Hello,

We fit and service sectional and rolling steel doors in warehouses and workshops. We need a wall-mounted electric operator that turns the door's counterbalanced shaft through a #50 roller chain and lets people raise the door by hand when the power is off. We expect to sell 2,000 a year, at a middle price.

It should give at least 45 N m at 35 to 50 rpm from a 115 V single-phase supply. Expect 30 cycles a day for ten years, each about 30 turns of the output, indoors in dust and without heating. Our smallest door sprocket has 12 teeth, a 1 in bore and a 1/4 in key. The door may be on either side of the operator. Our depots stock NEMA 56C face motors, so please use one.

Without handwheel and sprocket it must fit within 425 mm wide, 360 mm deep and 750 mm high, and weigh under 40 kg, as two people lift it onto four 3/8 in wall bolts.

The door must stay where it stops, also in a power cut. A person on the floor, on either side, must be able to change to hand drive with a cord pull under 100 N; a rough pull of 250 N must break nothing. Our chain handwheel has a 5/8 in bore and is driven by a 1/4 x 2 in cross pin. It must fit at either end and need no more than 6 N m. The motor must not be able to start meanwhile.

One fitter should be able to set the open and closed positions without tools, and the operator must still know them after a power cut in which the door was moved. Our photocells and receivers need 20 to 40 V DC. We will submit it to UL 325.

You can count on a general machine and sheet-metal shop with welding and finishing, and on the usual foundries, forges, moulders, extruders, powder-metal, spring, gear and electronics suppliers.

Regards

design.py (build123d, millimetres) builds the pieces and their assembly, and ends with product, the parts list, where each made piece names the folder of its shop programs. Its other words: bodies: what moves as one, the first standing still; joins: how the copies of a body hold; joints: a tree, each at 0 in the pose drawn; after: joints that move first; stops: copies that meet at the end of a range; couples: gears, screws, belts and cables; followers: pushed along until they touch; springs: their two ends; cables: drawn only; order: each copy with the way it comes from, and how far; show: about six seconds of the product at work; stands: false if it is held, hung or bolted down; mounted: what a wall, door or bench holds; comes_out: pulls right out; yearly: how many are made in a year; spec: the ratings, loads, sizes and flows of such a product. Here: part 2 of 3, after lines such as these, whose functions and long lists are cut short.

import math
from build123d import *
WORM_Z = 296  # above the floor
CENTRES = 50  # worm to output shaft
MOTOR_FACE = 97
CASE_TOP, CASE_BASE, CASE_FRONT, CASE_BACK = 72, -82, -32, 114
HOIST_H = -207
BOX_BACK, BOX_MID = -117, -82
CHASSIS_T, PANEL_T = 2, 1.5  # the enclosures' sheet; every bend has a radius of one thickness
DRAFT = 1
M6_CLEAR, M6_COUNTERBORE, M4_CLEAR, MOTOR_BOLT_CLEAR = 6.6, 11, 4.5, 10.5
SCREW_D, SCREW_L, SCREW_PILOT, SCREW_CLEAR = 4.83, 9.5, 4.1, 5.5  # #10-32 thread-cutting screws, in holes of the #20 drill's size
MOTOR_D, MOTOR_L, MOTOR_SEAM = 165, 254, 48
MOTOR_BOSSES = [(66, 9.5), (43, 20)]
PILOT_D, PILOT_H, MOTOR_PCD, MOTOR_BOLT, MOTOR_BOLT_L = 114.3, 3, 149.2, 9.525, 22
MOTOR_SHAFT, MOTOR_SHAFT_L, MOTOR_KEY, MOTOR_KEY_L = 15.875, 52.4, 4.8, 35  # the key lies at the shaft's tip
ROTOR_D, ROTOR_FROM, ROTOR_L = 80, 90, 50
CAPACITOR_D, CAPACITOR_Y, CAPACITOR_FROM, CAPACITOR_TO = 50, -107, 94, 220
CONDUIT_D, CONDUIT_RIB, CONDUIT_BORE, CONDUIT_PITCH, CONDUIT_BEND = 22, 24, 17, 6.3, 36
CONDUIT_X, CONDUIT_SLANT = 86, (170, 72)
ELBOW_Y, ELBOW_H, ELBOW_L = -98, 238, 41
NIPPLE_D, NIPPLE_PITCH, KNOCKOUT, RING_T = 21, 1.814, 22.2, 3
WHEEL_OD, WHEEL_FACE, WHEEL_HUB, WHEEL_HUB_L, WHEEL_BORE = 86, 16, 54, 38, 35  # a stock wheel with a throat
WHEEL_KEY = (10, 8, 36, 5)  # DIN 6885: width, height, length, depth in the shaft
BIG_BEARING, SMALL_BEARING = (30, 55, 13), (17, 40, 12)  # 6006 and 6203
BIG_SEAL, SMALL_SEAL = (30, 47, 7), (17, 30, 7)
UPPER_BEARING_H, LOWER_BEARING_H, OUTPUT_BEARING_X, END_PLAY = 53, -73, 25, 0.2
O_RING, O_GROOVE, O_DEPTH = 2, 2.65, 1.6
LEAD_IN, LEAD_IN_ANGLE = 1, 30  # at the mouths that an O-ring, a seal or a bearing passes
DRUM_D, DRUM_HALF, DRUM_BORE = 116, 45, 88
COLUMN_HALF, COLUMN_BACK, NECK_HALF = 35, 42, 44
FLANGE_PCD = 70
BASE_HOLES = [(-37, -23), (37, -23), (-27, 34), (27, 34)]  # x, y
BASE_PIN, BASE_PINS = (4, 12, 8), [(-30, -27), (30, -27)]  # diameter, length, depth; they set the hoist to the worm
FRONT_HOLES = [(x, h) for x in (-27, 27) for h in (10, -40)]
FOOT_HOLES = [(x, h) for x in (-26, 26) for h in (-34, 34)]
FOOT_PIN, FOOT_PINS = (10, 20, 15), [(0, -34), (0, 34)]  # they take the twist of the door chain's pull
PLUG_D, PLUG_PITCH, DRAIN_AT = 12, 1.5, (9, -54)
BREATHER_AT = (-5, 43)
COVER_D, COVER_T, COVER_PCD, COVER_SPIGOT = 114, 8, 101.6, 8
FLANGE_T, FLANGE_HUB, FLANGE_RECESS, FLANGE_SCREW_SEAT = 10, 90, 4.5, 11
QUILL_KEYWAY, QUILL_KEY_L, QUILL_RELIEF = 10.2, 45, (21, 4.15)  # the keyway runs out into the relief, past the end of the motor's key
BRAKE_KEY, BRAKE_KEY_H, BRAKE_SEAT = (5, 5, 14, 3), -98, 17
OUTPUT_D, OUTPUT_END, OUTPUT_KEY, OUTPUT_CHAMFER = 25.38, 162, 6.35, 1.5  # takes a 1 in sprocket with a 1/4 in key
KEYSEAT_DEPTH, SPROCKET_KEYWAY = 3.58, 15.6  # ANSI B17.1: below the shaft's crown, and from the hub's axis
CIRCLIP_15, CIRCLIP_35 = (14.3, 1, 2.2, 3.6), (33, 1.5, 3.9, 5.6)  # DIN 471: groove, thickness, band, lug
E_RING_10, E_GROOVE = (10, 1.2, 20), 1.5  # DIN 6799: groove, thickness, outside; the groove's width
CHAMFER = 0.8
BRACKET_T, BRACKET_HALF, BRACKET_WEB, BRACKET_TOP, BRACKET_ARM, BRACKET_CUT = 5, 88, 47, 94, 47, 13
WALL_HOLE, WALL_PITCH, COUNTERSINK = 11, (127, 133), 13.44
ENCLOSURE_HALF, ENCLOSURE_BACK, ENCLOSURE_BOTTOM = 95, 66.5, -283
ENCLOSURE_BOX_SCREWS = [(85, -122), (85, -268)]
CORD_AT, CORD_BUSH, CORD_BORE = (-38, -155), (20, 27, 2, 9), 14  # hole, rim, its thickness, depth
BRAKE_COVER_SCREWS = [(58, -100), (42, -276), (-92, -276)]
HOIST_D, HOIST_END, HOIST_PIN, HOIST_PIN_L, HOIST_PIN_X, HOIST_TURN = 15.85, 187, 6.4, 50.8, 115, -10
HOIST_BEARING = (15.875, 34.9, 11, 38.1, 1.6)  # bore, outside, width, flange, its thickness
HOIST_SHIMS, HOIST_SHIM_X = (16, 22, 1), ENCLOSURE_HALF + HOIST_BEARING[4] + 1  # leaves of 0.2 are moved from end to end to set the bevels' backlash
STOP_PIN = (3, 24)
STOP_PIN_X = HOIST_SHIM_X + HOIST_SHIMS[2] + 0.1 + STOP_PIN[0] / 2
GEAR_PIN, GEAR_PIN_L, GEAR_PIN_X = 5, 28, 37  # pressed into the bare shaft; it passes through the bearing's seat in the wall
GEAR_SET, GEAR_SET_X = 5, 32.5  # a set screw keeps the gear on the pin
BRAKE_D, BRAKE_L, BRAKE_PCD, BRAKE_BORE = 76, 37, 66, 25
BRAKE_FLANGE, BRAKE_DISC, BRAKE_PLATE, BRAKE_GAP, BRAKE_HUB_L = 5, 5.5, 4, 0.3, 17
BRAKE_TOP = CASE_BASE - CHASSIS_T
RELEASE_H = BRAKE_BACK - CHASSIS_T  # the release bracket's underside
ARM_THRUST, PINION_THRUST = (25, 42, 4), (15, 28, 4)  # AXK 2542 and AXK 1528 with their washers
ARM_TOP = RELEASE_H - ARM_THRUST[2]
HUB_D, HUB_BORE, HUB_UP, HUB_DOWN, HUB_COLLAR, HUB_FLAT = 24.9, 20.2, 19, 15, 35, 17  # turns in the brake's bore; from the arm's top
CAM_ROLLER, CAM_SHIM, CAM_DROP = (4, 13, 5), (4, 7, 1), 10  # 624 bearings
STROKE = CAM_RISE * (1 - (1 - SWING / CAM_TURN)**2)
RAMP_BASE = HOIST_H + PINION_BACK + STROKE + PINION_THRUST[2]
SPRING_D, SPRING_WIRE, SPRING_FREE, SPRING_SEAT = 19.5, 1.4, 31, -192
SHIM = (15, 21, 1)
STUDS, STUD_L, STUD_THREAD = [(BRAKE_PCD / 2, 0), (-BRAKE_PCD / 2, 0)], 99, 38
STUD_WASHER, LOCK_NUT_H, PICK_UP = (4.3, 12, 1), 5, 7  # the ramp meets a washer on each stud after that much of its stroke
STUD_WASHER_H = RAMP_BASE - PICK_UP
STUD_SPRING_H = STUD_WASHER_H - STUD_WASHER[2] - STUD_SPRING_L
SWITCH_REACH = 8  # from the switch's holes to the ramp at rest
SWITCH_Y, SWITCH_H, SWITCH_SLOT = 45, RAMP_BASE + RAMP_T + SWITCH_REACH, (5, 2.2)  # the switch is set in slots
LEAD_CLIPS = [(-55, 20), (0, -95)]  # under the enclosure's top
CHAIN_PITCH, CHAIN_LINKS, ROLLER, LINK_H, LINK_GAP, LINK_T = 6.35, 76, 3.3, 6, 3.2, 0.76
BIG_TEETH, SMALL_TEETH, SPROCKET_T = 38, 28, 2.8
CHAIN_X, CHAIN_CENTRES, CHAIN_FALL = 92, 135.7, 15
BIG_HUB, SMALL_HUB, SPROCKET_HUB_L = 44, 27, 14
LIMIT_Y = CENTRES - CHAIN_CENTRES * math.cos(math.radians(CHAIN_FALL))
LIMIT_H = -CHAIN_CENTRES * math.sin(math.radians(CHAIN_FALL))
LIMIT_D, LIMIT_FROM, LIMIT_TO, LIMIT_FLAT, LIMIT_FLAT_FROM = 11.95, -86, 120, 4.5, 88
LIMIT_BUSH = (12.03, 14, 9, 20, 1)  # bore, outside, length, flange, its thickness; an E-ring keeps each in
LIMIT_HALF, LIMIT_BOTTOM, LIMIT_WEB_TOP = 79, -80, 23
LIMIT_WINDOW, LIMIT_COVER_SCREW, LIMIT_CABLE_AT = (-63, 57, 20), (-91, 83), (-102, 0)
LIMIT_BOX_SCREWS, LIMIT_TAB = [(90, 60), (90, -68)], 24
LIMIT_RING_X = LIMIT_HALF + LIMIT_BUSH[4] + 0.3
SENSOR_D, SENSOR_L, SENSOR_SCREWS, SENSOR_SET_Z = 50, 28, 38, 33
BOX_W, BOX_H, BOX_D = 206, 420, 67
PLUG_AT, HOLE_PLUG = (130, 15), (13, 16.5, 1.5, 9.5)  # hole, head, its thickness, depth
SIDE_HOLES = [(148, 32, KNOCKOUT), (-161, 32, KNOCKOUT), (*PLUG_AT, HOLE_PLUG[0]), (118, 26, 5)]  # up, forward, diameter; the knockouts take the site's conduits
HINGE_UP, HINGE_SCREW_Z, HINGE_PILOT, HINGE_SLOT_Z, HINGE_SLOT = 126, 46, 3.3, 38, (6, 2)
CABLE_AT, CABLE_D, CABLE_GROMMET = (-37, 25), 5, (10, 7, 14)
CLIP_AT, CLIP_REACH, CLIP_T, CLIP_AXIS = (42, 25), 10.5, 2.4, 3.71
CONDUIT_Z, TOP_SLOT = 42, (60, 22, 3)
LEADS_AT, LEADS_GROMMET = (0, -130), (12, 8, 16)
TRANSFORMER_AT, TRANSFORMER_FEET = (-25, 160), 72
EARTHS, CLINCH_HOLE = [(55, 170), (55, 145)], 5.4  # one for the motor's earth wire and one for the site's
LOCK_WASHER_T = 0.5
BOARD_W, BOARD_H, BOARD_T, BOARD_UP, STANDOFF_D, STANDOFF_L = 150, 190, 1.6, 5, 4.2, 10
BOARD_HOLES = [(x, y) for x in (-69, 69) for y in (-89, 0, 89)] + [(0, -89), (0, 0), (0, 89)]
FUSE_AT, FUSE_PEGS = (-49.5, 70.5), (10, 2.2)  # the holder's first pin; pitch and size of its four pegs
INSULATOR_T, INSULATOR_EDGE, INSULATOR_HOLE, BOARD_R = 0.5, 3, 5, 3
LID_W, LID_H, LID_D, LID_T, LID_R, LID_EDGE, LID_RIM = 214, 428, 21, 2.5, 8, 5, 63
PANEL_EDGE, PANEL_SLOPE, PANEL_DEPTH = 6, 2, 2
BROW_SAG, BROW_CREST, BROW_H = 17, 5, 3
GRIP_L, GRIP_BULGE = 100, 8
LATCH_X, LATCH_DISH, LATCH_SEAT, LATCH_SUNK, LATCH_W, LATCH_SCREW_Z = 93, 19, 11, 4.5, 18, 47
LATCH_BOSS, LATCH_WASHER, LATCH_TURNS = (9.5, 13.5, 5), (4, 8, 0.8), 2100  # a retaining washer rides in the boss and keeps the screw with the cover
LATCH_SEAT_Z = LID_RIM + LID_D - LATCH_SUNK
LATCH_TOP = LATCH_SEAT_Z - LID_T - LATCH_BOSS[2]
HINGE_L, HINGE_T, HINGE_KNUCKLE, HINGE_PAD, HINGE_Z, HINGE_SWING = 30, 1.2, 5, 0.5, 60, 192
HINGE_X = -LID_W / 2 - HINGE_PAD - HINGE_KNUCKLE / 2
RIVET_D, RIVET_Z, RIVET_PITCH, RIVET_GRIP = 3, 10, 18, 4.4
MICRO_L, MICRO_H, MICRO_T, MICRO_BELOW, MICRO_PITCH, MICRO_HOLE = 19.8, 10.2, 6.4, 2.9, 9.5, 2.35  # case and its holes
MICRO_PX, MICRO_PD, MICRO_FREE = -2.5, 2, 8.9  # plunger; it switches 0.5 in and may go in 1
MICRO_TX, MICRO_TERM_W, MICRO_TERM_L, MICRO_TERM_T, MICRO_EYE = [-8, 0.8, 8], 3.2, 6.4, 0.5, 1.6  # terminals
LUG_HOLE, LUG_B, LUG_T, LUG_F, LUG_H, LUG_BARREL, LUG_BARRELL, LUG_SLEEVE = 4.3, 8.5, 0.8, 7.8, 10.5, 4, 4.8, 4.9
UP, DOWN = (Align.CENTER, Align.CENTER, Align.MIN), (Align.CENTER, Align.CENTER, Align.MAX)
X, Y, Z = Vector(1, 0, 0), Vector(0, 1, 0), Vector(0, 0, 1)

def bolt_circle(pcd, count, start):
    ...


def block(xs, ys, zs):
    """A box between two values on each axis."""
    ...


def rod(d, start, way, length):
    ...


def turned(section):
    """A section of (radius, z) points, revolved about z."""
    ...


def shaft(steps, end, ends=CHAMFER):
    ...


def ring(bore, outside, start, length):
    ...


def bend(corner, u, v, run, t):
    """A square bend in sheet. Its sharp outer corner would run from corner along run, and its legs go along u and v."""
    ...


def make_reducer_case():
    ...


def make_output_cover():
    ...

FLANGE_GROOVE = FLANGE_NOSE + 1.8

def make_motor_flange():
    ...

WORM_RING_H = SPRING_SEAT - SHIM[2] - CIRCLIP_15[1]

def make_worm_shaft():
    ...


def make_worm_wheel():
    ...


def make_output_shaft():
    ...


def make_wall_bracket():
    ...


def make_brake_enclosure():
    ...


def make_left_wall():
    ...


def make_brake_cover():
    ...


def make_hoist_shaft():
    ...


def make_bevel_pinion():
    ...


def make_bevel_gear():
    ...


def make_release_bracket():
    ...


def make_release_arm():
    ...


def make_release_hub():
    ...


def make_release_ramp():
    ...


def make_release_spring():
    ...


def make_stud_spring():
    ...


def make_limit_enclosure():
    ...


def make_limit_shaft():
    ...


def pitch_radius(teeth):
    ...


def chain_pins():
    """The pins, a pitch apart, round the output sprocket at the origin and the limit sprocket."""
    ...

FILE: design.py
def make_chain():
    pins = chain_pins()
    links = [Location((p + q) / 2, (0, 0, math.degrees(math.atan2(q.Y - p.Y, q.X - p.X)))) for p, q in zip(pins, pins[1:] + pins[:1])]
    with BuildPart() as chain:
        for places, inside in ((links[::2], LINK_GAP / 2), (links[1::2], LINK_GAP / 2 + LINK_T + 0.1)):
            with BuildSketch(Plane.XY.offset(inside), Plane.XY.offset(-inside - LINK_T)):
                with Locations(*places):
                    SlotCenterToCenter(CHAIN_PITCH, LINK_H)
            extrude(amount=LINK_T)
        with Locations(*pins):
            Cylinder(ROLLER / 2, LINK_GAP + 4 * LINK_T + 1.4)
    return chain.part


def sprocket(teeth, seat, hub, side):
    """A #25 sprocket with a roller's seat toward seat, and its hub on that side."""
    r = pitch_radius(teeth)
    with BuildPart() as wheel:
        with BuildSketch():
            Circle(r + 0.27 * CHAIN_PITCH)
            with PolarLocations(r, teeth, math.degrees(math.atan2(seat.Y, seat.X))):
                Circle(ROLLER / 2 + 0.05, mode=Mode.SUBTRACT)
                Polygon((-0.7, -1.55), (2.5, -3), (2.5, 3), (-0.7, 1.55), align=None, mode=Mode.SUBTRACT)
        extrude(amount=SPROCKET_T / 2, both=True)
        add(rod(hub, (0, 0, 0), Z * side, SPROCKET_HUB_L + SPROCKET_T / 2))
    return wheel.part


SET_SCREW_Z = SPROCKET_T / 2 + SPROCKET_HUB_L / 2


def make_output_sprocket():
    with BuildPart() as wheel:
        add(sprocket(BIG_TEETH, chain_pins()[-2], BIG_HUB, -1))
        Hole(25.4 / 2)
        Box(SPROCKET_KEYWAY, OUTPUT_KEY, 40, align=(Align.MIN, Align.CENTER, Align.CENTER), mode=Mode.SUBTRACT)
        add([rod(5, (0, 0, -SET_SCREW_Z), way, BIG_HUB) for way in (X, Y)], mode=Mode.SUBTRACT)
    return wheel.part


def make_limit_sprocket():
    with BuildPart() as wheel:
        add(sprocket(SMALL_TEETH, chain_pins()[28] - (X * CHAIN_CENTRES).rotate(Axis.Z, CHAIN_FALL - 90), SMALL_HUB, 1))
        with BuildSketch():
            Circle(12 / 2)
            split(bisect_by=Plane.YZ.offset(-LIMIT_FLAT - 0.03))
        extrude(amount=20, both=True, mode=Mode.SUBTRACT)
        add(rod(5, (0, 0, SET_SCREW_Z), -X, SMALL_HUB), mode=Mode.SUBTRACT)
    return wheel.part


def make_limit_sensor():
    with BuildPart() as sensor:
        Cylinder(SENSOR_D / 2, SENSOR_L, align=UP)
        fillet(sensor.edges().group_by(Axis.Z)[-1], 2)
        add(block((-SENSOR_D / 2 - 6, 0), (-6, 6), (SENSOR_L - 14, SENSOR_L - 4)))  # socket
        Hole(20.2 / 2)
        with Locations(*bolt_circle(SENSOR_SCREWS, 2, 0)):
            Cylinder(2, 10, align=UP, mode=Mode.SUBTRACT)
    return sensor.part


def make_sensor_hub():
    with BuildPart() as hub:
        add([ring(12, 20, 7, SENSOR_L - 1), ring(12, 26, SENSOR_L + 0.5, 9)])
        add(rod(5, Z * SENSOR_SET_Z, -Y, 13), mode=Mode.SUBTRACT)
    return hub.part


# ---------------------------------------------------------------- electric box

BOX_SCREWS = [(side * x, h - BOX_MID) for side in (-1, 1) for x, h in LIMIT_BOX_SCREWS + ENCLOSURE_BOX_SCREWS]
TRANSFORMER_SCREWS = [(TRANSFORMER_AT[0] + side * TRANSFORMER_FEET / 2, TRANSFORMER_AT[1]) for side in (-1, 1)]
STANDOFFS = [(x, y + BOARD_UP) for x, y in BOARD_HOLES]


def make_electric_box():
    t = PANEL_T
    with BuildPart() as box:
        Box(BOX_W - 4 * t, BOX_H - 4 * t, t, align=UP)
        for way, reach, width in ((X, BOX_W / 2, BOX_H), (-X, BOX_W / 2, BOX_H), (Y, BOX_H / 2, BOX_W), (-Y, BOX_H / 2, BOX_W)):
            across, bent = Z.cross(way), width - 6 * t
            add(bend(way * reach - across * bent / 2, -way, Z, across * bent, t))
            with BuildSketch(Plane(way * reach + Z * 2 * t, x_dir=across, z_dir=way)):  # the walls meet corner to corner above their reliefs
                Rectangle(bent, t, align=(Align.CENTER, Align.MIN))
                with Locations((0, t)):
                    Rectangle(width - 2 * t - 0.4, BOX_D - 3 * t, align=(Align.CENTER, Align.MIN))
            extrude(amount=-t)
        holes = [(*at, SCREW_CLEAR + 0.5) for at in BOX_SCREWS] + [(*at, SCREW_PILOT) for at in TRANSFORMER_SCREWS] + [(*at, CLINCH_HOLE) for at in EARTHS]
        holes += [(*at, STANDOFF_D) for at in STANDOFFS] + [(*LEADS_AT, LEADS_GROMMET[0])]
        add([rod(d, (x, y, 0), Z, t) for x, y, d in holes], mode=Mode.SUBTRACT)
        holes = [*SIDE_HOLES, (*CABLE_AT, CABLE_GROMMET[0]), (*CLIP_AT, SCREW_PILOT), (0, LATCH_SCREW_Z, SCREW_PILOT)]
        add([rod(d, (BOX_W / 2, y, z), -X, t) for y, z, d in holes], mode=Mode.SUBTRACT)
        with BuildSketch(Plane.YZ):  # the hinges fit either side
            for y in (-HINGE_UP, HINGE_UP):
                with Locations((y, HINGE_SCREW_Z)):
                    Circle(HINGE_PILOT / 2)
                with Locations((y, HINGE_SLOT_Z)):
                    SlotOverall(*HINGE_SLOT)
        extrude(amount=BOX_W, both=True, mode=Mode.SUBTRACT)
        with BuildSketch(Plane.XZ.offset(-BOX_H / 2)):
            with Locations((CONDUIT_X, CONDUIT_Z)):
                Circle(KNOCKOUT / 2)
            with Locations((CONDUIT_X, TOP_SLOT[0])):
                SlotOverall(*TOP_SLOT[1:])
        extrude(amount=t, mode=Mode.SUBTRACT)
    return box.part

def lid_body(wall):
    """The cover's outside, or with a wall the room within it."""
    w, h, top = LID_W - 2 * wall, LID_H - 2 * wall, LID_D - wall
    r = GRIP_L**2 / 8 / GRIP_BULGE + GRIP_BULGE / 2
    with BuildPart() as body:
        with BuildSketch() as outline:
            with Locations((LID_W / 2 + GRIP_BULGE - r, 0)):
                Circle(r - wall)
            split(bisect_by=Plane.YZ.offset(w / 2 - 1))
            RectangleRounded(w, h, LID_R - wall)
        extrude(amount=top, taper=DRAFT)
        fillet(body.edges().group_by(Axis.Z)[-1], LID_EDGE - wall)
        edge = PANEL_EDGE - 0.3 * wall
        with BuildSketch(Plane.XY.offset(top)):
            Rectangle(LID_W - 2 * edge, LID_H - 2 * edge)
        extrude(amount=-PANEL_DEPTH, taper=math.degrees(math.atan2(PANEL_SLOPE, PANEL_DEPTH)), mode=Mode.SUBTRACT)
        half, brow = (size / 2 - PANEL_EDGE - PANEL_SLOPE - 1 - 0.6 * wall for size in (LID_W, LID_H))
        for up, sag, back in ((0, BROW_SAG, 0), (BROW_H, BROW_CREST, 0.3)):  # the brow across the top of the panel
            with BuildSketch(Plane.XY.offset(top - PANEL_DEPTH + up)):
                with BuildLine():
                    ends = [(side * (half - 10 * up), brow - back) for side in (-1, 1)]
                    ThreePointArc(ends[0], (0, brow - sag + 0.4 * wall), ends[1])
                    Line(*ends)
                make_face()
        loft(ruled=True)
        with Locations((LATCH_X, 0, top)):
            Cone(LATCH_SEAT / 2 + wall * 0.4, LATCH_DISH / 2 + wall * 0.4, LATCH_SUNK, align=DOWN, mode=Mode.SUBTRACT)
    return body.part


LID_RIVETS = [s * HINGE_UP + k * RIVET_PITCH / 2 for s in (-1, 1) for k in (-1, 1)]


def lid_moulding():
    with BuildPart() as lid:
        add(lid_body(0))
        for y in (-HINGE_UP, HINGE_UP):  # seats for the hinges
            add(block((-LID_W / 2 - HINGE_PAD, 1 - LID_W / 2), (y - HINGE_L / 2, y + HINGE_L / 2), (0, RIVET_Z + 5)))
        add(lid_body(LID_T), mode=Mode.SUBTRACT)
        bore, outside, length = LATCH_BOSS
        with Locations((LATCH_X, 0, LATCH_TOP - LID_RIM)):
            add(turned([(bore / 2, 0), (outside / 2 - 0.2, 0), (outside / 2, length + 1), (bore / 2 - 0.2, length + 1)]))
        with Locations((LATCH_X, 0, LID_D)):
            Hole(SCREW_CLEAR / 2)
    return lid.part


def make_box_cover():
    with BuildPart() as lid:
        add(lid_moulding())
        add([rod(RIVET_D + 0.1, (-LID_W / 2 - 1, y, RIVET_Z), X, 6) for y in LID_RIVETS], mode=Mode.SUBTRACT)
    return lid.part


def make_latch_bracket():
    t, x, ys = PANEL_T, BOX_W / 2 + PANEL_T, (-LATCH_W / 2, LATCH_W / 2)
    with BuildPart() as latch:
        add(block((x - t, x), ys, (LATCH_SCREW_Z - 7, LATCH_TOP - 2 * t)))
        add(bend((x, ys[0], LATCH_TOP), -X, -Z, Y * LATCH_W, t))
        add(block((LATCH_X - 8, x - 2 * t), ys, (LATCH_TOP - t, LATCH_TOP)))
        fillet(latch.edges().filter_by(Axis.X).group_by(Axis.Z)[0] + latch.edges().filter_by(Axis.Z).group_by(Axis.X)[0], 2)
        add([rod(SCREW_CLEAR, (x, 0, LATCH_SCREW_Z), -X, t), rod(CLINCH_HOLE, (LATCH_X, 0, LATCH_TOP), -Z, t)], mode=Mode.SUBTRACT)
    return latch.part


def drilled_plate(edge, hole, thickness):
    with BuildPart() as plate:
        with BuildSketch():
            RectangleRounded(BOARD_W + 2 * edge, BOARD_H + 2 * edge, BOARD_R)
            with Locations(*BOARD_HOLES):
                Circle(hole / 2, mode=Mode.SUBTRACT)
        extrude(amount=thickness)
    return plate.part


def make_control_board():
    pitch, peg = FUSE_PEGS
    with BuildPart() as board:
        add(drilled_plate(0, 3.2, BOARD_T))
        with Locations((FUSE_AT[0] + pitch / 2, FUSE_AT[1])), GridLocations(pitch, pitch, 2, 2):
            Hole(peg / 2)
    return board.part


def make_insulator():
    return drilled_plate(INSULATOR_EDGE, INSULATOR_HOLE, INSULATOR_T)


# ---------------------------------------------------------------- bought units

def make_motor():
    with BuildPart() as motor:
        Cylinder(MOTOR_D / 2, MOTOR_L, align=UP)
        chamfer(motor.edges().filter_by(GeomType.CIRCLE), CHAMFER)
        add(ring(MOTOR_D - 2, MOTOR_D, MOTOR_SEAM, 1), mode=Mode.SUBTRACT)
        add([rod(d, Z * MOTOR_L, Z, h) for d, h in MOTOR_BOSSES])
        Cylinder(PILOT_D / 2, PILOT_H, align=DOWN)
        with BuildSketch(Plane.XY.offset(CAPACITOR_FROM)):
            with Locations((0, CAPACITOR_Y / 2)):
                SlotCenterToCenter(-CAPACITOR_Y, CAPACITOR_D, rotation=90)
        extrude(amount=CAPACITOR_TO - CAPACITOR_FROM)
        with Locations(*[(x, y, MOTOR_L) for x, y in bolt_circle(MOTOR_PCD, 4, 45)]):  # through bolts
            add(washer_head())
        add([rod(MOTOR_BOLT, (x, y, 0), Z, 16) for x, y in bolt_circle(MOTOR_PCD, 4, 45)], mode=Mode.SUBTRACT)
        add(rod(28, (0, -MOTOR_D / 2 - 1, ELBOW_H), Y, 5))
        add(rod(NIPPLE_D, (0, -MOTOR_D / 2 - 1, ELBOW_H), Y, 16), mode=Mode.SUBTRACT)
        add([rod(MOTOR_SHAFT + 0.1, Z * -PILOT_H, Z, MOTOR_L), rod(ROTOR_D + 0.6, Z * (ROTOR_FROM - 0.1), Z, ROTOR_L + 0.2)], mode=Mode.SUBTRACT)
    return motor.part


def make_motor_shaft():
    with BuildPart() as rotor:
        add(shaft([(MOTOR_SHAFT, -MOTOR_SHAFT_L)], MOTOR_L - PILOT_H - 1))
        add(rod(ROTOR_D, Z * ROTOR_FROM, Z, ROTOR_L))
        add(block((0, QUILL_KEYWAY - 0.2), (0.02 - MOTOR_KEY / 2, MOTOR_KEY / 2 - 0.02), (-MOTOR_SHAFT_L, MOTOR_KEY_L - MOTOR_SHAFT_L)))
    return rotor.part


def make_conduit_elbow():
    face = -MOTOR_D / 2 - 1 - ELBOW_Y
    with BuildPart() as elbow:
        Sphere(13)
        add([rod(25.9, (0, 0, 0), X, ELBOW_L), rod(25.8, (0, 0, 0), Y, face), rod(NIPPLE_D, Y * face, Y, 10)])
        with BuildSketch(Plane.XZ):  # the seam's fins and the clamp's ears
            Polygon((-4, -11), (24, -17), (ELBOW_L - 6, -17), (ELBOW_L - 6, 17), (24, 17), (-4, 11), align=None)
            with Locations((ELBOW_L - 5, 0)):
                SlotOverall(40, 9, rotation=90)
        extrude(amount=2.5, both=True)
        for z in (-16, 16):
            add([rod(7.5, (ELBOW_L - 5, -2.5, z), -Y, 3), rod(4, (ELBOW_L - 5, 0, z), Y, 14)])
        add([rod(14, X * -7, X, ELBOW_L + 7), rod(14.2, (0, 0, 0), Y, face + 10), rod(CONDUIT_D, X * (ELBOW_L - 10), X, 10)], mode=Mode.SUBTRACT)
    return elbow.part


CONDUIT_Y, CONDUIT_FOOT = BOX_BACK - CONDUIT_Z, BOX_MID + BOX_H / 2 + RING_T - MOTOR_FACE
CONDUIT_PATH = FilletPolyline((ELBOW_L - 10, ELBOW_Y, ELBOW_H), (CONDUIT_X, ELBOW_Y, ELBOW_H), (CONDUIT_X, ELBOW_Y, CONDUIT_SLANT[0]),
                              (CONDUIT_X, CONDUIT_Y, CONDUIT_SLANT[1]), (CONDUIT_X, CONDUIT_Y, CONDUIT_FOOT), radius=CONDUIT_BEND).wire()


def make_conduit():
    path = CONDUIT_PATH
    with BuildPart() as conduit:
        with BuildSketch(Plane(path @ 0, z_dir=path % 0)):
            Circle(CONDUIT_D / 2)
            Circle(CONDUIT_BORE / 2, mode=Mode.SUBTRACT)
        sweep(path=path)
        ribs = [(12 + k * CONDUIT_PITCH) / path.length for k in range(int((path.length - 14) / CONDUIT_PITCH) + 1)]
        with Locations(*[Plane(path @ u, z_dir=path % u) for u in ribs]):
            add(ring(CONDUIT_D - 2, CONDUIT_RIB, -1.3, 2.6))
    return conduit.part


def make_conduit_connector():
    return turned([(7, -3), (13.5, -3), (13.5, 0), (NIPPLE_D / 2, 0), (NIPPLE_D / 2, PANEL_T + RING_T), (CONDUIT_BORE / 2, PANEL_T + RING_T), (CONDUIT_BORE / 2, 16), (7, 16)])


BRAKE_COIL = BRAKE_FLANGE + BRAKE_DISC + BRAKE_PLATE + BRAKE_GAP


def make_brake_body():
    with BuildPart() as body:
        add([ring(BRAKE_BORE, BRAKE_D, 0, BRAKE_FLANGE), ring(BRAKE_BORE, BRAKE_D, BRAKE_COIL, BRAKE_L - BRAKE_COIL)])
        with Locations(*bolt_circle(BRAKE_PCD, 3, 90)):
            Cylinder(3.5, BRAKE_L, align=UP)
            Hole(M4_CLEAR / 2)
        add([rod(M4_CLEAR, (x, y, BRAKE_COIL), Z, BRAKE_L) for x, y in STUDS], mode=Mode.SUBTRACT)
    return body.part


def make_brake_armature():
    low = BRAKE_FLANGE + BRAKE_DISC
    with BuildPart() as plate:
        add(ring(BRAKE_BORE, BRAKE_D - 1, low, BRAKE_PLATE))
        with Locations(*bolt_circle(BRAKE_PCD, 3, 90)):
            Hole(4.6)
        add([rod(4, (x, y, low), Z, STUD_L - low) for x, y in STUDS])  # release studs
    return plate.part


def make_brake_rotor():
    with BuildPart() as rotor:
        add([ring(BRAKE_SEAT, BRAKE_PCD - 9, BRAKE_FLANGE, BRAKE_DISC), ring(BRAKE_SEAT, BRAKE_BORE - 1, BRAKE_FLANGE, BRAKE_HUB_L)])
        add(block((-BRAKE_SEAT / 2 - 2.3, 0), (-BRAKE_KEY[0] / 2, BRAKE_KEY[0] / 2), (0, BRAKE_L)), mode=Mode.SUBTRACT)
    return rotor.part


def make_micro_case():
    top = MICRO_H - MICRO_BELOW
    with BuildPart() as case:
        with Locations((0, top - MICRO_H / 2, MICRO_T / 2)):
            Box(MICRO_L, MICRO_H, MICRO_T)
        chamfer(case.edges().filter_by(Axis.Z), 0.4)
        with Locations((-MICRO_PITCH / 2, 0, MICRO_T / 2), (MICRO_PITCH / 2, 0, MICRO_T / 2)):
            Cylinder(MICRO_HOLE / 2, MICRO_T, mode=Mode.SUBTRACT)
        with Locations(Location((MICRO_PX, top - 1, MICRO_T / 2), (90, 0, 0))):
            Cylinder(MICRO_PD / 2 + 0.05, 2.4, mode=Mode.SUBTRACT)  # the plunger's guide
        with BuildSketch(Plane.XY.offset(MICRO_T - 1.2)):
            with Locations((0, top - MICRO_H / 2)):
                Rectangle(MICRO_L, MICRO_H)
                Rectangle(MICRO_L - 0.4, MICRO_H - 0.4, mode=Mode.SUBTRACT)
        extrude(amount=0.15, mode=Mode.SUBTRACT)  # joint of case and cover
    return case.part


def make_micro_plunger():
    foot = MICRO_H - MICRO_BELOW - 1.2
    with BuildPart() as plunger:
        with Locations(Location((MICRO_PX, (MICRO_FREE + foot) / 2, MICRO_T / 2), (90, 0, 0))):
            Cylinder(MICRO_PD / 2, MICRO_FREE - foot)
        fillet(plunger.edges().group_by(Axis.Y)[-1], MICRO_PD / 5)
    return plunger.part


def make_micro_terminals():
    with BuildPart() as tabs:
        with Locations(*[(x, -MICRO_BELOW - MICRO_TERM_L / 2, MICRO_T / 2) for x in MICRO_TX]):
            Box(MICRO_TERM_T, MICRO_TERM_L, MICRO_TERM_W)
        if MICRO_EYE:
            with Locations(*[Location((x, -MICRO_BELOW - MICRO_TERM_L + 2.2, MICRO_T / 2), (0, 90, 0)) for x in MICRO_TX]):
                Cylinder(MICRO_EYE / 2, 2, mode=Mode.SUBTRACT)
    return tabs.part


def make_transformer():
    with BuildPart() as transformer:
        Box(TRANSFORMER_FEET + 14, 22, 1.2, align=UP)
        Box(57, 26, 49, align=UP)
        add(block((-19, 19), (-25, 25), (8, 41)))
        with Locations(*bolt_circle(TRANSFORMER_FEET, 2, 0)):
            Hole(SCREW_CLEAR / 2)
    return transformer.part


def make_hinge_fixed_leaf():
    wall, half, r = -BOX_W / 2 - HINGE_X, HINGE_L / 2, HINGE_KNUCKLE / 2
    with BuildPart() as leaf:
        add(block((wall - HINGE_T, wall), (-half, half), (HINGE_SLOT_Z - HINGE_Z - 0.6, -4)))
        add(block((wall, wall + PANEL_T), (-2, 2), (HINGE_SLOT_Z - HINGE_Z - 0.6, HINGE_SLOT_Z - HINGE_Z + 0.6)))  # tab in the box's slot
        for y in (-half, half / 3):
            add([block((0, wall), (y, y + HINGE_L / 3), (-4 - HINGE_T, -4)), block((0, HINGE_T), (y, y + HINGE_L / 3), (-4, 0)), rod(2 * r, Y * y, Y, HINGE_L / 3)])
        add(rod(2.4, Y * -half, Y, HINGE_L))
        add(rod(M4_CLEAR, (wall, 0, HINGE_SCREW_Z - HINGE_Z), -X, HINGE_T), mode=Mode.SUBTRACT)
    return leaf.part


def make_hinge_moving_leaf():
    r, half, rivets = HINGE_KNUCKLE / 2, HINGE_L / 2, LID_RIM + RIVET_Z - HINGE_Z
    with BuildPart() as leaf:
        add([block((r - HINGE_T, r), (-half, half), (r + 0.5, rivets + 5)), block((r - HINGE_T, r), (-4.9, 4.9), (0, r + 0.5)), rod(2 * r - 0.02, Y * -4.9, Y, 9.8)])
        add(rod(2.46, Y * -half, Y, HINGE_L), mode=Mode.SUBTRACT)
        add([rod(RIVET_D + 0.1, (0, y, rivets), X, r) for y in (-RIVET_PITCH / 2, RIVET_PITCH / 2)], mode=Mode.SUBTRACT)
    return leaf.part


def make_lug_terminal():
    with BuildPart() as terminal:
        with BuildSketch():
            Circle(LUG_B / 2)
            with Locations((LUG_F / 2 - 0.1, 0)):
                Rectangle(LUG_F - 0.2, 0.85 * LUG_BARREL)  # the neck, which runs into the barrel
            Circle(LUG_HOLE / 2, mode=Mode.SUBTRACT)
        extrude(amount=LUG_T)
        with BuildSketch(Plane.YZ.offset(LUG_F - 0.8)):
            with Locations((0, LUG_BARREL / 2)):
                Circle(LUG_BARREL / 2)
                Circle(LUG_BARREL / 2 - LUG_T, mode=Mode.SUBTRACT)
        extrude(amount=LUG_BARRELL)
    return terminal.part


def make_lug_sleeve():
    with BuildPart() as sleeve:
        with BuildSketch(Plane.YZ.offset(LUG_F)):
            with Locations((0, LUG_BARREL / 2)):
                Circle(LUG_SLEEVE / 2)
                Circle(LUG_BARREL / 2 + 0.03, mode=Mode.SUBTRACT)
        extrude(amount=LUG_H)
        fillet(sleeve.edges().filter_by(GeomType.CIRCLE).group_by(Axis.X)[-1].sort_by(SortBy.RADIUS)[-1], 0.2)
    return sleeve.part


def make_cable_clip():
    with BuildPart() as clip:
        add([block((0, CLIP_REACH + 5.5), (-5, 5), (0, CLIP_T)), rod(CABLE_D + CLIP_T, (0, -5, CLIP_AXIS), Y, 10)])
        add([rod(CABLE_D, (0, -5, CLIP_AXIS), Y, 10), rod(5.3, X * CLIP_REACH, Z, 3)], mode=Mode.SUBTRACT)
    return clip.part


# ---------------------------------------------------------------- standard parts

def hexagon(flats, start, height):
    with BuildPart() as prism:
        with BuildSketch(Plane.XY.offset(start)):
            RegularPolygon(flats / 2, 6, major_radius=False)
        extrude(amount=height)
    return prism.part


def screw(head, d, length, socket=0, point=0.5):
    with BuildPart() as piece:
        add(head)
        add(turned([(0, 0), (0, -length), (d / 2 - min(point, 0.4 * d), -length), (d / 2, point - length), (d / 2, 0)]))
        if socket:
            add(hexagon(socket, head.bounding_box().max.Z, -0.55 * d), mode=Mode.SUBTRACT)
    return piece.part


def washer_head():
    with BuildPart() as head:
        Cylinder(5.25, 1, align=UP)
        add(hexagon(8, 0, 4.5))
    return head.part


def make_sheet_screw():
    return screw(washer_head(), SCREW_D, SCREW_L)


def make_socket_screw(d, length):
    r = {4: 3.5, 6: 5}[d]
    return screw(turned([(0, 0), (r, 0), (r, 0.9 * d), (r - 0.1 * d, d), (0, d)]), d, length, socket=d - 1)


def make_countersunk_screw(length):
    return screw(turned([(0, 3 - COUNTERSINK / 2), (3, 3 - COUNTERSINK / 2), (COUNTERSINK / 2, 0), (0, 0)]), 6, length, socket=4)


def make_pan_screw(d, length, head, height, point=0.5):
    with BuildPart() as pan:
        add(turned([(0, 0), (head / 2, 0), (head / 2, 0.45 * height), (0.3 * head, height), (0, height)]))
        with Locations((0, 0, height)):
            Box(0.5 * head, 0.12 * head, height, mode=Mode.SUBTRACT)
            Box(0.12 * head, 0.5 * head, height, mode=Mode.SUBTRACT)
    return screw(pan.part, d, length, point=point)


def make_set_screw(length):
    with BuildPart() as piece:
        add(turned([(0, 0), (0, -length), (1.9, -length), (2.5, 0.6 - length), (2.5, 0)]))
        add(hexagon(2.5, 0, -2.3), mode=Mode.SUBTRACT)
    return piece.part


def make_motor_bolt():
    return screw(hexagon(14.3, 0, 6), MOTOR_BOLT, MOTOR_BOLT_L)


def make_brake_screw():
    return screw(hexagon(7, 0, 2.8), 4, 50)


def make_plug(vent=False):
    with BuildPart() as plug:
        add(screw(hexagon(17, 1, 6), PLUG_D, 9))
        Cylinder(PLUG_D / 2, 1, align=UP)
        if vent:
            Hole(1)
    return plug.part


def make_lock_nut(d):
    flats, body, height = {2: (4, 1.6, 2.2), 4: (7, 3.2, LOCK_NUT_H)}[d]
    with BuildPart() as nut:
        add([hexagon(flats, 0, body), rod(0.91 * flats, Z * body, Z, height - body)])
        Hole(d / 2)
    return nut.part


def make_clinch_nut():
    return turned([(2, -0.9), (2.7, -0.9), (2.7, 0), (3.95, 0), (3.95, 2), (2, 2)])


def make_rivet():
    with BuildPart() as rivet:
        Cylinder(RIVET_D / 2, RIVET_GRIP, align=DOWN)
        for z, way in ((0, 1), (-RIVET_GRIP, -1)):
            add(turned([(0, z), (2.6, z), (2, z + way * 1.1), (0.9, z + way * 1.7), (0, z + way * 1.8)]))
    return rivet.part


def make_inner_ring(bearing):
    bore, outside, width = bearing[:3]
    return ring(bore, bore + 0.32 * (outside - bore), 0, width)


def make_outer_ring(bearing):
    bore, outside, width = bearing[:3]
    return ring(bore + 0.32 * (outside - bore) + 0.5, outside, 0, width)


def make_flat_ring(size):
    bore, outside, t = size
    return ring(bore, outside, 0, t)


def ball_row(bearing, play=0):
    bore, outside, width = bearing[:3]
    return Pos(0, 0, width / 2) * Torus(bore / 2 + 0.16 * (outside - bore) + 0.5, 2 + play)


def make_hoist_bearing():
    bore, outside, width, flange, t = HOIST_BEARING
    inside = bore / 2 + 0.16 * (outside - bore) + 0.25
    return turned([(inside, t + 1 - width), (outside / 2, t + 1 - width), (outside / 2, 0), (flange / 2, 0), (flange / 2, t), (outside / 2 - 2, t),
                   (outside / 2 - 2, t - 0.8), (inside, t - 0.8)]) - Pos(0, 0, t + 1 - width) * ball_row(HOIST_BEARING, 0.05)


def make_hoist_bearing_inner_ring():
    return make_inner_ring(HOIST_BEARING) + ball_row(HOIST_BEARING)


def make_limit_bush():
    bore, outside, length, flange, t = LIMIT_BUSH
    return turned([(bore / 2, t - length), (outside / 2, t - length), (outside / 2, 0), (flange / 2, 0), (flange / 2, t), (bore / 2, t)])


def make_seal(seal):
    """The air side lies on z = 0."""
    r, out, w = seal[0] / 2, seal[1] / 2, seal[2]
    return turned([(r + 1.5, 0), (r + 3.5, 0), (r + 3.5, 0.5), (out - 2, 0.5), (out - 2, 0), (out - 0.5, 0), (out, 0.7), (out, w), (out - 2, w), (out - 2, 2),
                   (r + 2.5, 2), (r + 2.5, w - 0.4), (r + 1.6, w - 0.4), (r, 0.72 * w), (r + 1.5, 2)])


def make_o_ring(outside):
    return Torus((outside - O_RING) / 2, O_RING / 2)


def make_key(width, height, length):
    with BuildPart() as key:
        with BuildSketch(Plane.YZ):
            SlotOverall(length, width, rotation=90)
        extrude(amount=height)
    return key.part


def make_circlip(groove, t, band, lug):
    with BuildPart() as clip:
        with BuildSketch():
            with Locations((-0.2 * band, 0)):
                Circle(groove / 2 + 0.8 * band)
            Rectangle(groove / 2 + lug - 1, 3 * lug, align=(Align.MIN, Align.CENTER))
            Circle(groove / 2 + lug, mode=Mode.INTERSECT)
            Circle(groove / 2, mode=Mode.SUBTRACT)
            Rectangle(groove, lug, align=(Align.MIN, Align.CENTER), mode=Mode.SUBTRACT)
        extrude(amount=t)
    return clip.part


def make_e_ring(groove, t, outside):
    with BuildPart() as clip:
        with BuildSketch():
            Circle(outside / 2)
            Circle(groove / 2, mode=Mode.SUBTRACT)
            Rectangle(outside, 0.85 * groove, align=(Align.MIN, Align.CENTER), mode=Mode.SUBTRACT)
        extrude(amount=t)
    return clip.part


def make_spring_pin(d, length):
    with BuildPart() as pin:
        add(shaft([(d, -length / 2)], length / 2))
        Hole(0.3 * d)
        Box(0.12 * d, d, length, align=(Align.CENTER, Align.MAX, Align.CENTER), mode=Mode.SUBTRACT)
    return pin.part

def make_grommet(hole, bore, rim, panel):
    with BuildPart() as grommet:
        add([ring(bore, rim, 0, 2), ring(bore, rim, -panel - 2, 2)])
        fillet([e for e in grommet.edges().filter_by(GeomType.CIRCLE) if abs(e.center().Z + panel / 2) > panel / 2 + 1], 0.8)
        add(ring(bore, hole, -panel, panel))
    return grommet.part


def make_snap_plug(hole, head, t, depth, panel, bore=0):
    """A head on four barbed fingers; with a bore it is a bush."""
    r = hole / 2 - 0.05
    with BuildPart() as plug:
        add(turned([(r - 1.1, 0), (r, 0), (r, -panel - 0.1), (r + 0.45, -panel - 0.1), (r - 0.5, -depth), (r - 1.1, -depth)]))
        with Locations((0, 0, -0.5)):
            Box(head, 0.2 * hole, depth, align=DOWN, mode=Mode.SUBTRACT)
            Box(0.2 * hole, head, depth, align=DOWN, mode=Mode.SUBTRACT)
        Cylinder(head / 2, t, align=UP)
        if bore:
            Hole(bore / 2)
        fillet(plug.edges().group_by(Axis.Z)[-1], t / 2)
    return plug.part


# ---------------------------------------------------------------- places

def at(x, y, h, way=Z, across=None):
    """A place in the product, with the piece's z along way."""
    return Plane((x, y, WORM_Z + h), x_dir=across or (-Z if way.X else X), z_dir=way).location


def on_output(x, way=X):
    return at(x, CENTRES, 0, way)


def on_hoist(x, way=X):
    return at(x, 0, HOIST_H, way) * Rot(0, 0, HOIST_TURN * way.X)


def on_limit(x, way=X):
    return at(x, LIMIT_Y, LIMIT_H, way)


BOX = at(0, BOX_BACK, BOX_MID, -Y)


def in_box(x, y, z, way=Z, across=None):
    return BOX * Plane((x, y, z), x_dir=across or (Z if way.X else X), z_dir=way).location


SIDES = (1, -1)
ROLLER_X, ROLLER_H = HUB_FLAT + CAM_SHIM[2], ARM_TOP - CAM_DROP
KEY_FLOOR = 25.4 / 2 - KEYSEAT_DEPTH
SWITCH_TRAVEL = MICRO_FREE - SWITCH_REACH

if __name__ == "__main__":
    cover, cover_screw, m6, sheet_screw = make_output_cover(), make_socket_screw(6, 20), make_socket_screw(6, 12), make_sheet_screw()
    assembly = Compound(children=[
        at(0, 0, 0) * make_reducer_case(),  # Reducer case-1
        *[on_output(s * DRUM_HALF, X * s) * cover for s in SIDES],  # Output cover
        *[at(s * (DRUM_HALF + COVER_T), CENTRES + y, h, X * s) * cover_screw for s in SIDES for y, h in bolt_circle(COVER_PCD, 6, 30)],  # Cover screw
        *[on_output(s * (DRUM_HALF - COVER_SPIGOT / 2)) * make_o_ring(DRUM_BORE) for s in SIDES],  # Cover O-ring
        *[on_output(s * (DRUM_HALF + COVER_T - LEAD_IN), X * -s) * make_seal(BIG_SEAL) for s in SIDES],  # Shaft seal
        at(0, 0, MOTOR_FACE - FLANGE_RECESS - LEAD_IN, -Z) * make_seal(BIG_SEAL),  # Shaft seal-3
        at(0, 0, CASE_BASE) * make_seal(SMALL_SEAL),  # Lower seal-1
        *[on_output(s * OUTPUT_BEARING_X, X * s) * make_outer_ring(BIG_BEARING) for s in SIDES],  # Bearing outer ring
        *[on_output(s * OUTPUT_BEARING_X, X * s) * make_inner_ring(BIG_BEARING) for s in SIDES],  # Bearing inner ring
        at(0, 0, UPPER_BEARING_H) * make_outer_ring(BIG_BEARING),  # Bearing outer ring-3
        at(0, 0, UPPER_BEARING_H) * make_inner_ring(BIG_BEARING),  # Bearing inner ring-3
        at(0, 0, LOWER_BEARING_H) * make_outer_ring(SMALL_BEARING),  # Lower bearing outer ring-1
        at(0, 0, LOWER_BEARING_H) * make_inner_ring(SMALL_BEARING),  # Lower bearing inner ring-1
        at(0, 0, 0) * make_worm_shaft(),  # Worm shaft-1
        on_output(0) * make_worm_wheel(),  # Worm wheel-1
        on_output(0) * make_output_shaft(),  # Output shaft-1
        on_output(0) * Pos(WHEEL_BORE / 2 - WHEEL_KEY[3], 0) * make_key(*WHEEL_KEY[:3]),  # Wheel key-1
        on_output(WHEEL_HUB_L / 2) * make_circlip(*CIRCLIP_35),  # Wheel circlip-1
        at(COLUMN_HALF, *DRAIN_AT, X) * make_plug(),  # Drain plug-1
        at(-COLUMN_HALF, *BREATHER_AT, -X) * make_plug(vent=True),  # Breather plug-1
        at(0, 0, MOTOR_FACE) * make_motor_flange(),  # Motor flange-1
        at(0, 0, MOTOR_FACE + FLANGE_GROOVE + O_GROOVE / 2) * make_o_ring(BIG_BEARING[1]),  # Flange O-ring-1
        *[at(x, y, MOTOR_FACE - FLANGE_SCREW_SEAT) * make_socket_screw(6, 25) for x, y in bolt_circle(FLANGE_PCD, 4, 45)],  # Flange screw
        at(0, 0, MOTOR_FACE) * make_motor(),  # Motor-1
        at(0, 0, MOTOR_FACE) * make_motor_shaft(),  # Motor shaft-1
        *[at(x, y, MOTOR_FACE - FLANGE_T, -Z) * make_motor_bolt() for x, y in bolt_circle(MOTOR_PCD, 4, 45)],  # Motor bolt
        at(0, CASE_BACK + BRACKET_T, 0, -Y) * make_wall_bracket(),  # Wall bracket-1
        *[at(x, CASE_BACK + BRACKET_T, h, Y) * make_countersunk_screw(16) for x, h in FOOT_HOLES],  # Foot screw
        *[at(x, CASE_BACK - FOOT_PIN[2] + FOOT_PIN[1] / 2, h, Y) * make_spring_pin(*FOOT_PIN[:2]) for x, h in FOOT_PINS],  # Foot pin
        *[at(x, y, CASE_BASE + BASE_PIN[2] - BASE_PIN[1] / 2) * make_spring_pin(*BASE_PIN[:2]) for x, y in BASE_PINS],  # Base pin
        at(0, 0, 0) * make_brake_enclosure(),  # Brake enclosure-1
        at(0, 0, 0) * make_left_wall(),  # Left wall-1
        *[at(x, y, BRAKE_TOP, -Z) * m6 for x, y in BASE_HOLES],  # Enclosure screw
        *[at(x, CASE_FRONT - CHASSIS_T, h, -Y) * m6 for x, h in FRONT_HOLES],  # Enclosure screw
        at(0, 0, 0) * make_brake_cover(),  # Brake cover-1
        *[at(s * (ENCLOSURE_HALF + PANEL_T), y, h, X * s) * sheet_screw for s in SIDES for y, h in BRAKE_COVER_SCREWS],  # Sheet screw
        *[at(s * ENCLOSURE_HALF, *CORD_AT, X * s) * make_snap_plug(*CORD_BUSH, CHASSIS_T, CORD_BORE) for s in SIDES],  # Cord grommet
        at(0, 0, BRAKE_TOP, -Z, -X) * make_brake_body(),  # Brake body-1
        at(0, 0, BRAKE_TOP, -Z, -X) * make_brake_armature(),  # Brake armature-1
        at(0, 0, BRAKE_TOP, -Z, -X) * make_brake_rotor(),  # Brake rotor-1
        at(BRAKE_SEAT / 2 - BRAKE_KEY[3], 0, BRAKE_KEY_H) * make_key(*BRAKE_KEY[:3]),  # Brake key-1
        at(0, 0, RELEASE_H) * make_release_bracket(),  # Release bracket-1
        *[at(x, y, RELEASE_H, -Z) * make_brake_screw() for x, y in bolt_circle(BRAKE_PCD, 3, 90)],  # Brake screw
        at(0, SWITCH_Y, SWITCH_H, Y) * make_micro_case(),  # Interlock switch-1
        at(0, SWITCH_Y, SWITCH_H, Y) * make_micro_terminals(),  # Switch terminals-1
        at(0, SWITCH_Y, SWITCH_H + SWITCH_TRAVEL, Y) * make_micro_plunger(),  # Switch plunger-1
        *[at(s * MICRO_PITCH / 2, SWITCH_Y + MICRO_T, SWITCH_H, Y) * make_pan_screw(2, 12, 4, 1.6, 0.25) for s in SIDES],  # Switch screw
        *[at(s * MICRO_PITCH / 2, SWITCH_Y - CHASSIS_T, SWITCH_H, -Y) * make_lock_nut(2) for s in SIDES],  # Switch nut
        at(0, 0, ARM_TOP) * make_flat_ring(ARM_THRUST),  # Arm thrust bearing-1
        at(0, 0, ARM_TOP) * make_release_arm(),  # Release arm-1
        at(0, 0, ARM_TOP) * make_release_hub(),  # Release hub-1
        *[at(s * HUB_FLAT, 0, ROLLER_H, X * s) * make_flat_ring(CAM_SHIM) for s in SIDES],  # Roller shim
        *[at(s * ROLLER_X, 0, ROLLER_H, X * s) * make_outer_ring(CAM_ROLLER) for s in SIDES],  # Roller outer ring
        *[at(s * ROLLER_X, 0, ROLLER_H, X * s) * make_inner_ring(CAM_ROLLER) for s in SIDES],  # Roller inner ring
        *[at(s * (ROLLER_X + CAM_ROLLER[2]), 0, ROLLER_H, X * s) * make_socket_screw(4, 12) for s in SIDES],  # Roller screw
        at(0, 0, RAMP_BASE) * make_release_ramp(),  # Release ramp-1
        *[at(x, y, h, -Z) * make_lock_nut(4) for h in (STUD_WASHER_H + LOCK_NUT_H, STUD_SPRING_H - STUD_WASHER[2]) for x, y in STUDS],  # Release nut
        *[at(x, y, h, -Z) * make_flat_ring(STUD_WASHER) for h in (STUD_WASHER_H, STUD_SPRING_H) for x, y in STUDS],  # Stud washer
        *[at(x, y, STUD_SPRING_H) * make_stud_spring() for x, y in STUDS],  # Stud spring
        at(0, 0, RAMP_BASE, -Z) * make_flat_ring(PINION_THRUST),  # Thrust bearing-1
        at(0, 0, HOIST_H + STROKE) * make_bevel_pinion(),  # Bevel pinion-1
        at(0, 0, SPRING_SEAT) * make_release_spring(),  # Release spring-1
        at(0, 0, SPRING_SEAT, -Z) * make_flat_ring(SHIM),  # Spring washer-1
        at(0, 0, WORM_RING_H) * make_circlip(*CIRCLIP_15),  # Spring circlip-1
        on_hoist(0) * make_hoist_shaft(),  # Hoist shaft-1
        on_hoist(0) * make_bevel_gear(),  # Bevel gear-1
        on_hoist(GEAR_PIN_X) * Rot(0, 90, 0) * make_spring_pin(GEAR_PIN, GEAR_PIN_L),  # Gear pin-1
        *[on_hoist(s * HOIST_PIN_X) * Rot(0, 90, 0) * make_spring_pin(HOIST_PIN, HOIST_PIN_L) for s in SIDES],  # Handwheel pin
        *[on_hoist(s * ENCLOSURE_HALF, X * s) * make_hoist_bearing() for s in SIDES],  # Hoist bearing
        *[on_hoist(s * HOIST_SHIM_X, X * -s) * make_hoist_bearing_inner_ring() for s in SIDES],  # Hoist bearing inner ring
        *[on_hoist(s * HOIST_SHIM_X, X * s) * make_flat_ring(HOIST_SHIMS) for s in SIDES],  # Hoist shim pack
        *[on_hoist(s * STOP_PIN_X) * Rot(0, 90, 0) * make_spring_pin(*STOP_PIN) for s in SIDES],  # Hoist stop pin
        at(0, 0, 0) * make_limit_enclosure(),  # Limit enclosure-1
        at(LIMIT_HALF, *LIMIT_COVER_SCREW, X) * sheet_screw,  # Sheet screw-7
        *[on_limit(s * LIMIT_HALF, X * s) * make_limit_bush() for s in SIDES],  # Limit bush
        on_limit(0) * make_limit_shaft(),  # Limit shaft-1
        *[on_limit(s * LIMIT_RING_X, X * s) * make_e_ring(*E_RING_10) for s in SIDES],  # Limit E-ring
        on_limit(CHASSIS_T - LIMIT_HALF) * make_limit_sensor(),  # Limit sensor-1
        on_limit(CHASSIS_T - LIMIT_HALF) * make_sensor_hub(),  # Sensor hub-1
        *[at(-LIMIT_HALF, LIMIT_Y, LIMIT_H + s * SENSOR_SCREWS / 2, -X) * make_pan_screw(4, 10, 8, 3.1) for s in SIDES],  # Sensor screw
        on_output(CHAIN_X) * make_output_sprocket(),  # Output sprocket-1
        on_output(CHAIN_X - 7) * Pos(KEY_FLOOR, 0) * make_key(OUTPUT_KEY, OUTPUT_KEY, 16),  # Sprocket key-1
        at(CHAIN_X - SET_SCREW_Z, CENTRES + OUTPUT_D / 2 + 6, 0, Y) * make_set_screw(6),  # Set screw-1
        on_limit(CHAIN_X) * make_limit_sprocket(),  # Limit sprocket-1
        at(CHAIN_X + SET_SCREW_Z, LIMIT_Y, LIMIT_H + LIMIT_FLAT + 6) * make_set_screw(6),  # Set screw-2
        at(CHAIN_X - SET_SCREW_Z, CENTRES, -KEY_FLOOR - OUTPUT_KEY - 6, -Z) * make_set_screw(6),  # Set screw-3
        at(CHASSIS_T - LIMIT_HALF + SENSOR_SET_Z, LIMIT_Y - LIMIT_D / 2 - 6, LIMIT_H, -Y) * make_set_screw(6),  # Set screw-4
        on_hoist(GEAR_SET_X) * Pos(0, HOIST_D / 2 + 6) * Rot(-90, 0, 0) * make_set_screw(6),  # Set screw-5
        on_output(CHAIN_X) * make_chain(),  # Chain-1
        at(LIMIT_HALF, *LIMIT_CABLE_AT, X) * make_grommet(*LEADS_GROMMET, CHASSIS_T),  # Limit grommet-1
        BOX * make_electric_box(),  # Electric box-1
        *[in_box(x, y, PANEL_T) * sheet_screw for x, y in BOX_SCREWS],  # Sheet screw
        in_box(BOX_W / 2, *CABLE_AT, X) * make_grommet(*CABLE_GROMMET, PANEL_T),  # Cable grommet-1
        in_box(*LEADS_AT, PANEL_T) * make_grommet(*LEADS_GROMMET, PANEL_T),  # Leads grommet-1
        in_box(BOX_W / 2, CLIP_AT[0], CLIP_AT[1] - CLIP_REACH, X) * make_cable_clip(),  # Cable clip-1
        in_box(BOX_W / 2 + CLIP_T, *CLIP_AT, X) * sheet_screw,  # Sheet screw
        BOX * make_latch_bracket(),  # Latch bracket-1
        in_box(BOX_W / 2 + PANEL_T, 0, LATCH_SCREW_Z, X) * sheet_screw,  # Sheet screw
        in_box(LATCH_X, 0, LATCH_TOP - PANEL_T, -Z) * make_clinch_nut(),  # Latch nut-1
        in_box(*TRANSFORMER_AT, PANEL_T) * make_transformer(),  # Transformer-1
        *[in_box(x, y, PANEL_T + 1.2) * sheet_screw for x, y in TRANSFORMER_SCREWS],  # Sheet screw
        *[at(x, y, BRAKE_TOP, -Z, -X) * make_cable_clip() for x, y in LEAD_CLIPS],  # Cable clip
        *[at(x - CLIP_REACH, y, BRAKE_TOP - CLIP_T, -Z) * sheet_screw for x, y in LEAD_CLIPS],  # Sheet screw
        in_box(BOX_W / 2, *PLUG_AT, X) * make_snap_plug(*HOLE_PLUG, PANEL_T),  # Hole plug-1
        *[in_box(x, y, 0, -Z) * make_clinch_nut() for x, y in EARTHS],  # Earth nut
        *[in_box(x, y, PANEL_T) * ring(4.3, 8, 0, LOCK_WASHER_T) for x, y in EARTHS],  # Earth lock washer
        *[in_box(x, y, PANEL_T + LOCK_WASHER_T) * make_lug_terminal() for x, y in EARTHS],  # Earth lug
        *[in_box(x, y, PANEL_T + LOCK_WASHER_T) * make_lug_sleeve() for x, y in EARTHS],  # Earth lug sleeve
        *[in_box(x, y, PANEL_T + LOCK_WASHER_T + LUG_T) * make_pan_screw(4, 6, 8, 3.1) for x, y in EARTHS],  # Earth screw
        *[in_box(x, y, 0) * ring(3, STANDOFF_D, 0, STANDOFF_L) for x, y in STANDOFFS],  # Standoff
        in_box(0, BOARD_UP, PANEL_T) * make_insulator(),  # Insulator-1
        in_box(0, BOARD_UP, STANDOFF_L) * make_control_board(),  # Control board-1
        *[in_box(x, y, STANDOFF_L + BOARD_T) * make_pan_screw(3, 6, 5.6, 2.4) for x, y in STANDOFFS],  # Board screw
        at(0, ELBOW_Y, MOTOR_FACE + ELBOW_H) * make_conduit_elbow(),  # Conduit elbow-1
        at(0, 0, MOTOR_FACE) * make_conduit(),  # Conduit-1

        in_box(CONDUIT_X, BOX_H / 2 - PANEL_T, CONDUIT_Z, Y) * make_conduit_connector(),  # Conduit connector-1
        in_box(CONDUIT_X, BOX_H / 2, CONDUIT_Z, Y) * ring(NIPPLE_D, 26, 0, RING_T),  # Conduit nut-1
        in_box(0, 0, LID_RIM) * make_box_cover(),  # Box cover-1
        *[in_box(HINGE_X, s * HINGE_UP, HINGE_Z) * make_hinge_fixed_leaf() for s in SIDES],  # Hinge fixed leaf
        *[in_box(HINGE_X, s * HINGE_UP, HINGE_Z) * make_hinge_moving_leaf() for s in SIDES],  # Hinge moving leaf
        *[in_box(-BOX_W / 2 - HINGE_T, s * HINGE_UP, HINGE_SCREW_Z, -X) * make_pan_screw(4.2, 9.5, 8, 3.5, 3.3) for s in SIDES],  # Hinge screw
        *[in_box(-LID_W / 2 - HINGE_PAD - HINGE_T, y, LID_RIM + RIVET_Z, -X) * make_rivet() for y in LID_RIVETS],  # Hinge rivet
        in_box(LATCH_X, 0, LATCH_SEAT_Z) * make_pan_screw(4, 12, 8, 3.1),  # Latch screw-1
        in_box(LATCH_X, 0, LATCH_TOP) * make_flat_ring(LATCH_WASHER),  # Latch washer-1
    ])


def copies(name, last, first=1):
    return [f"{name}-{k}" for k in range(first, last + 1)]


def point(x, y, h):
    return [x, y, WORM_Z + h]


def box_point(x, y, z):
    return point(x, BOX_BACK - z, BOX_MID + y)
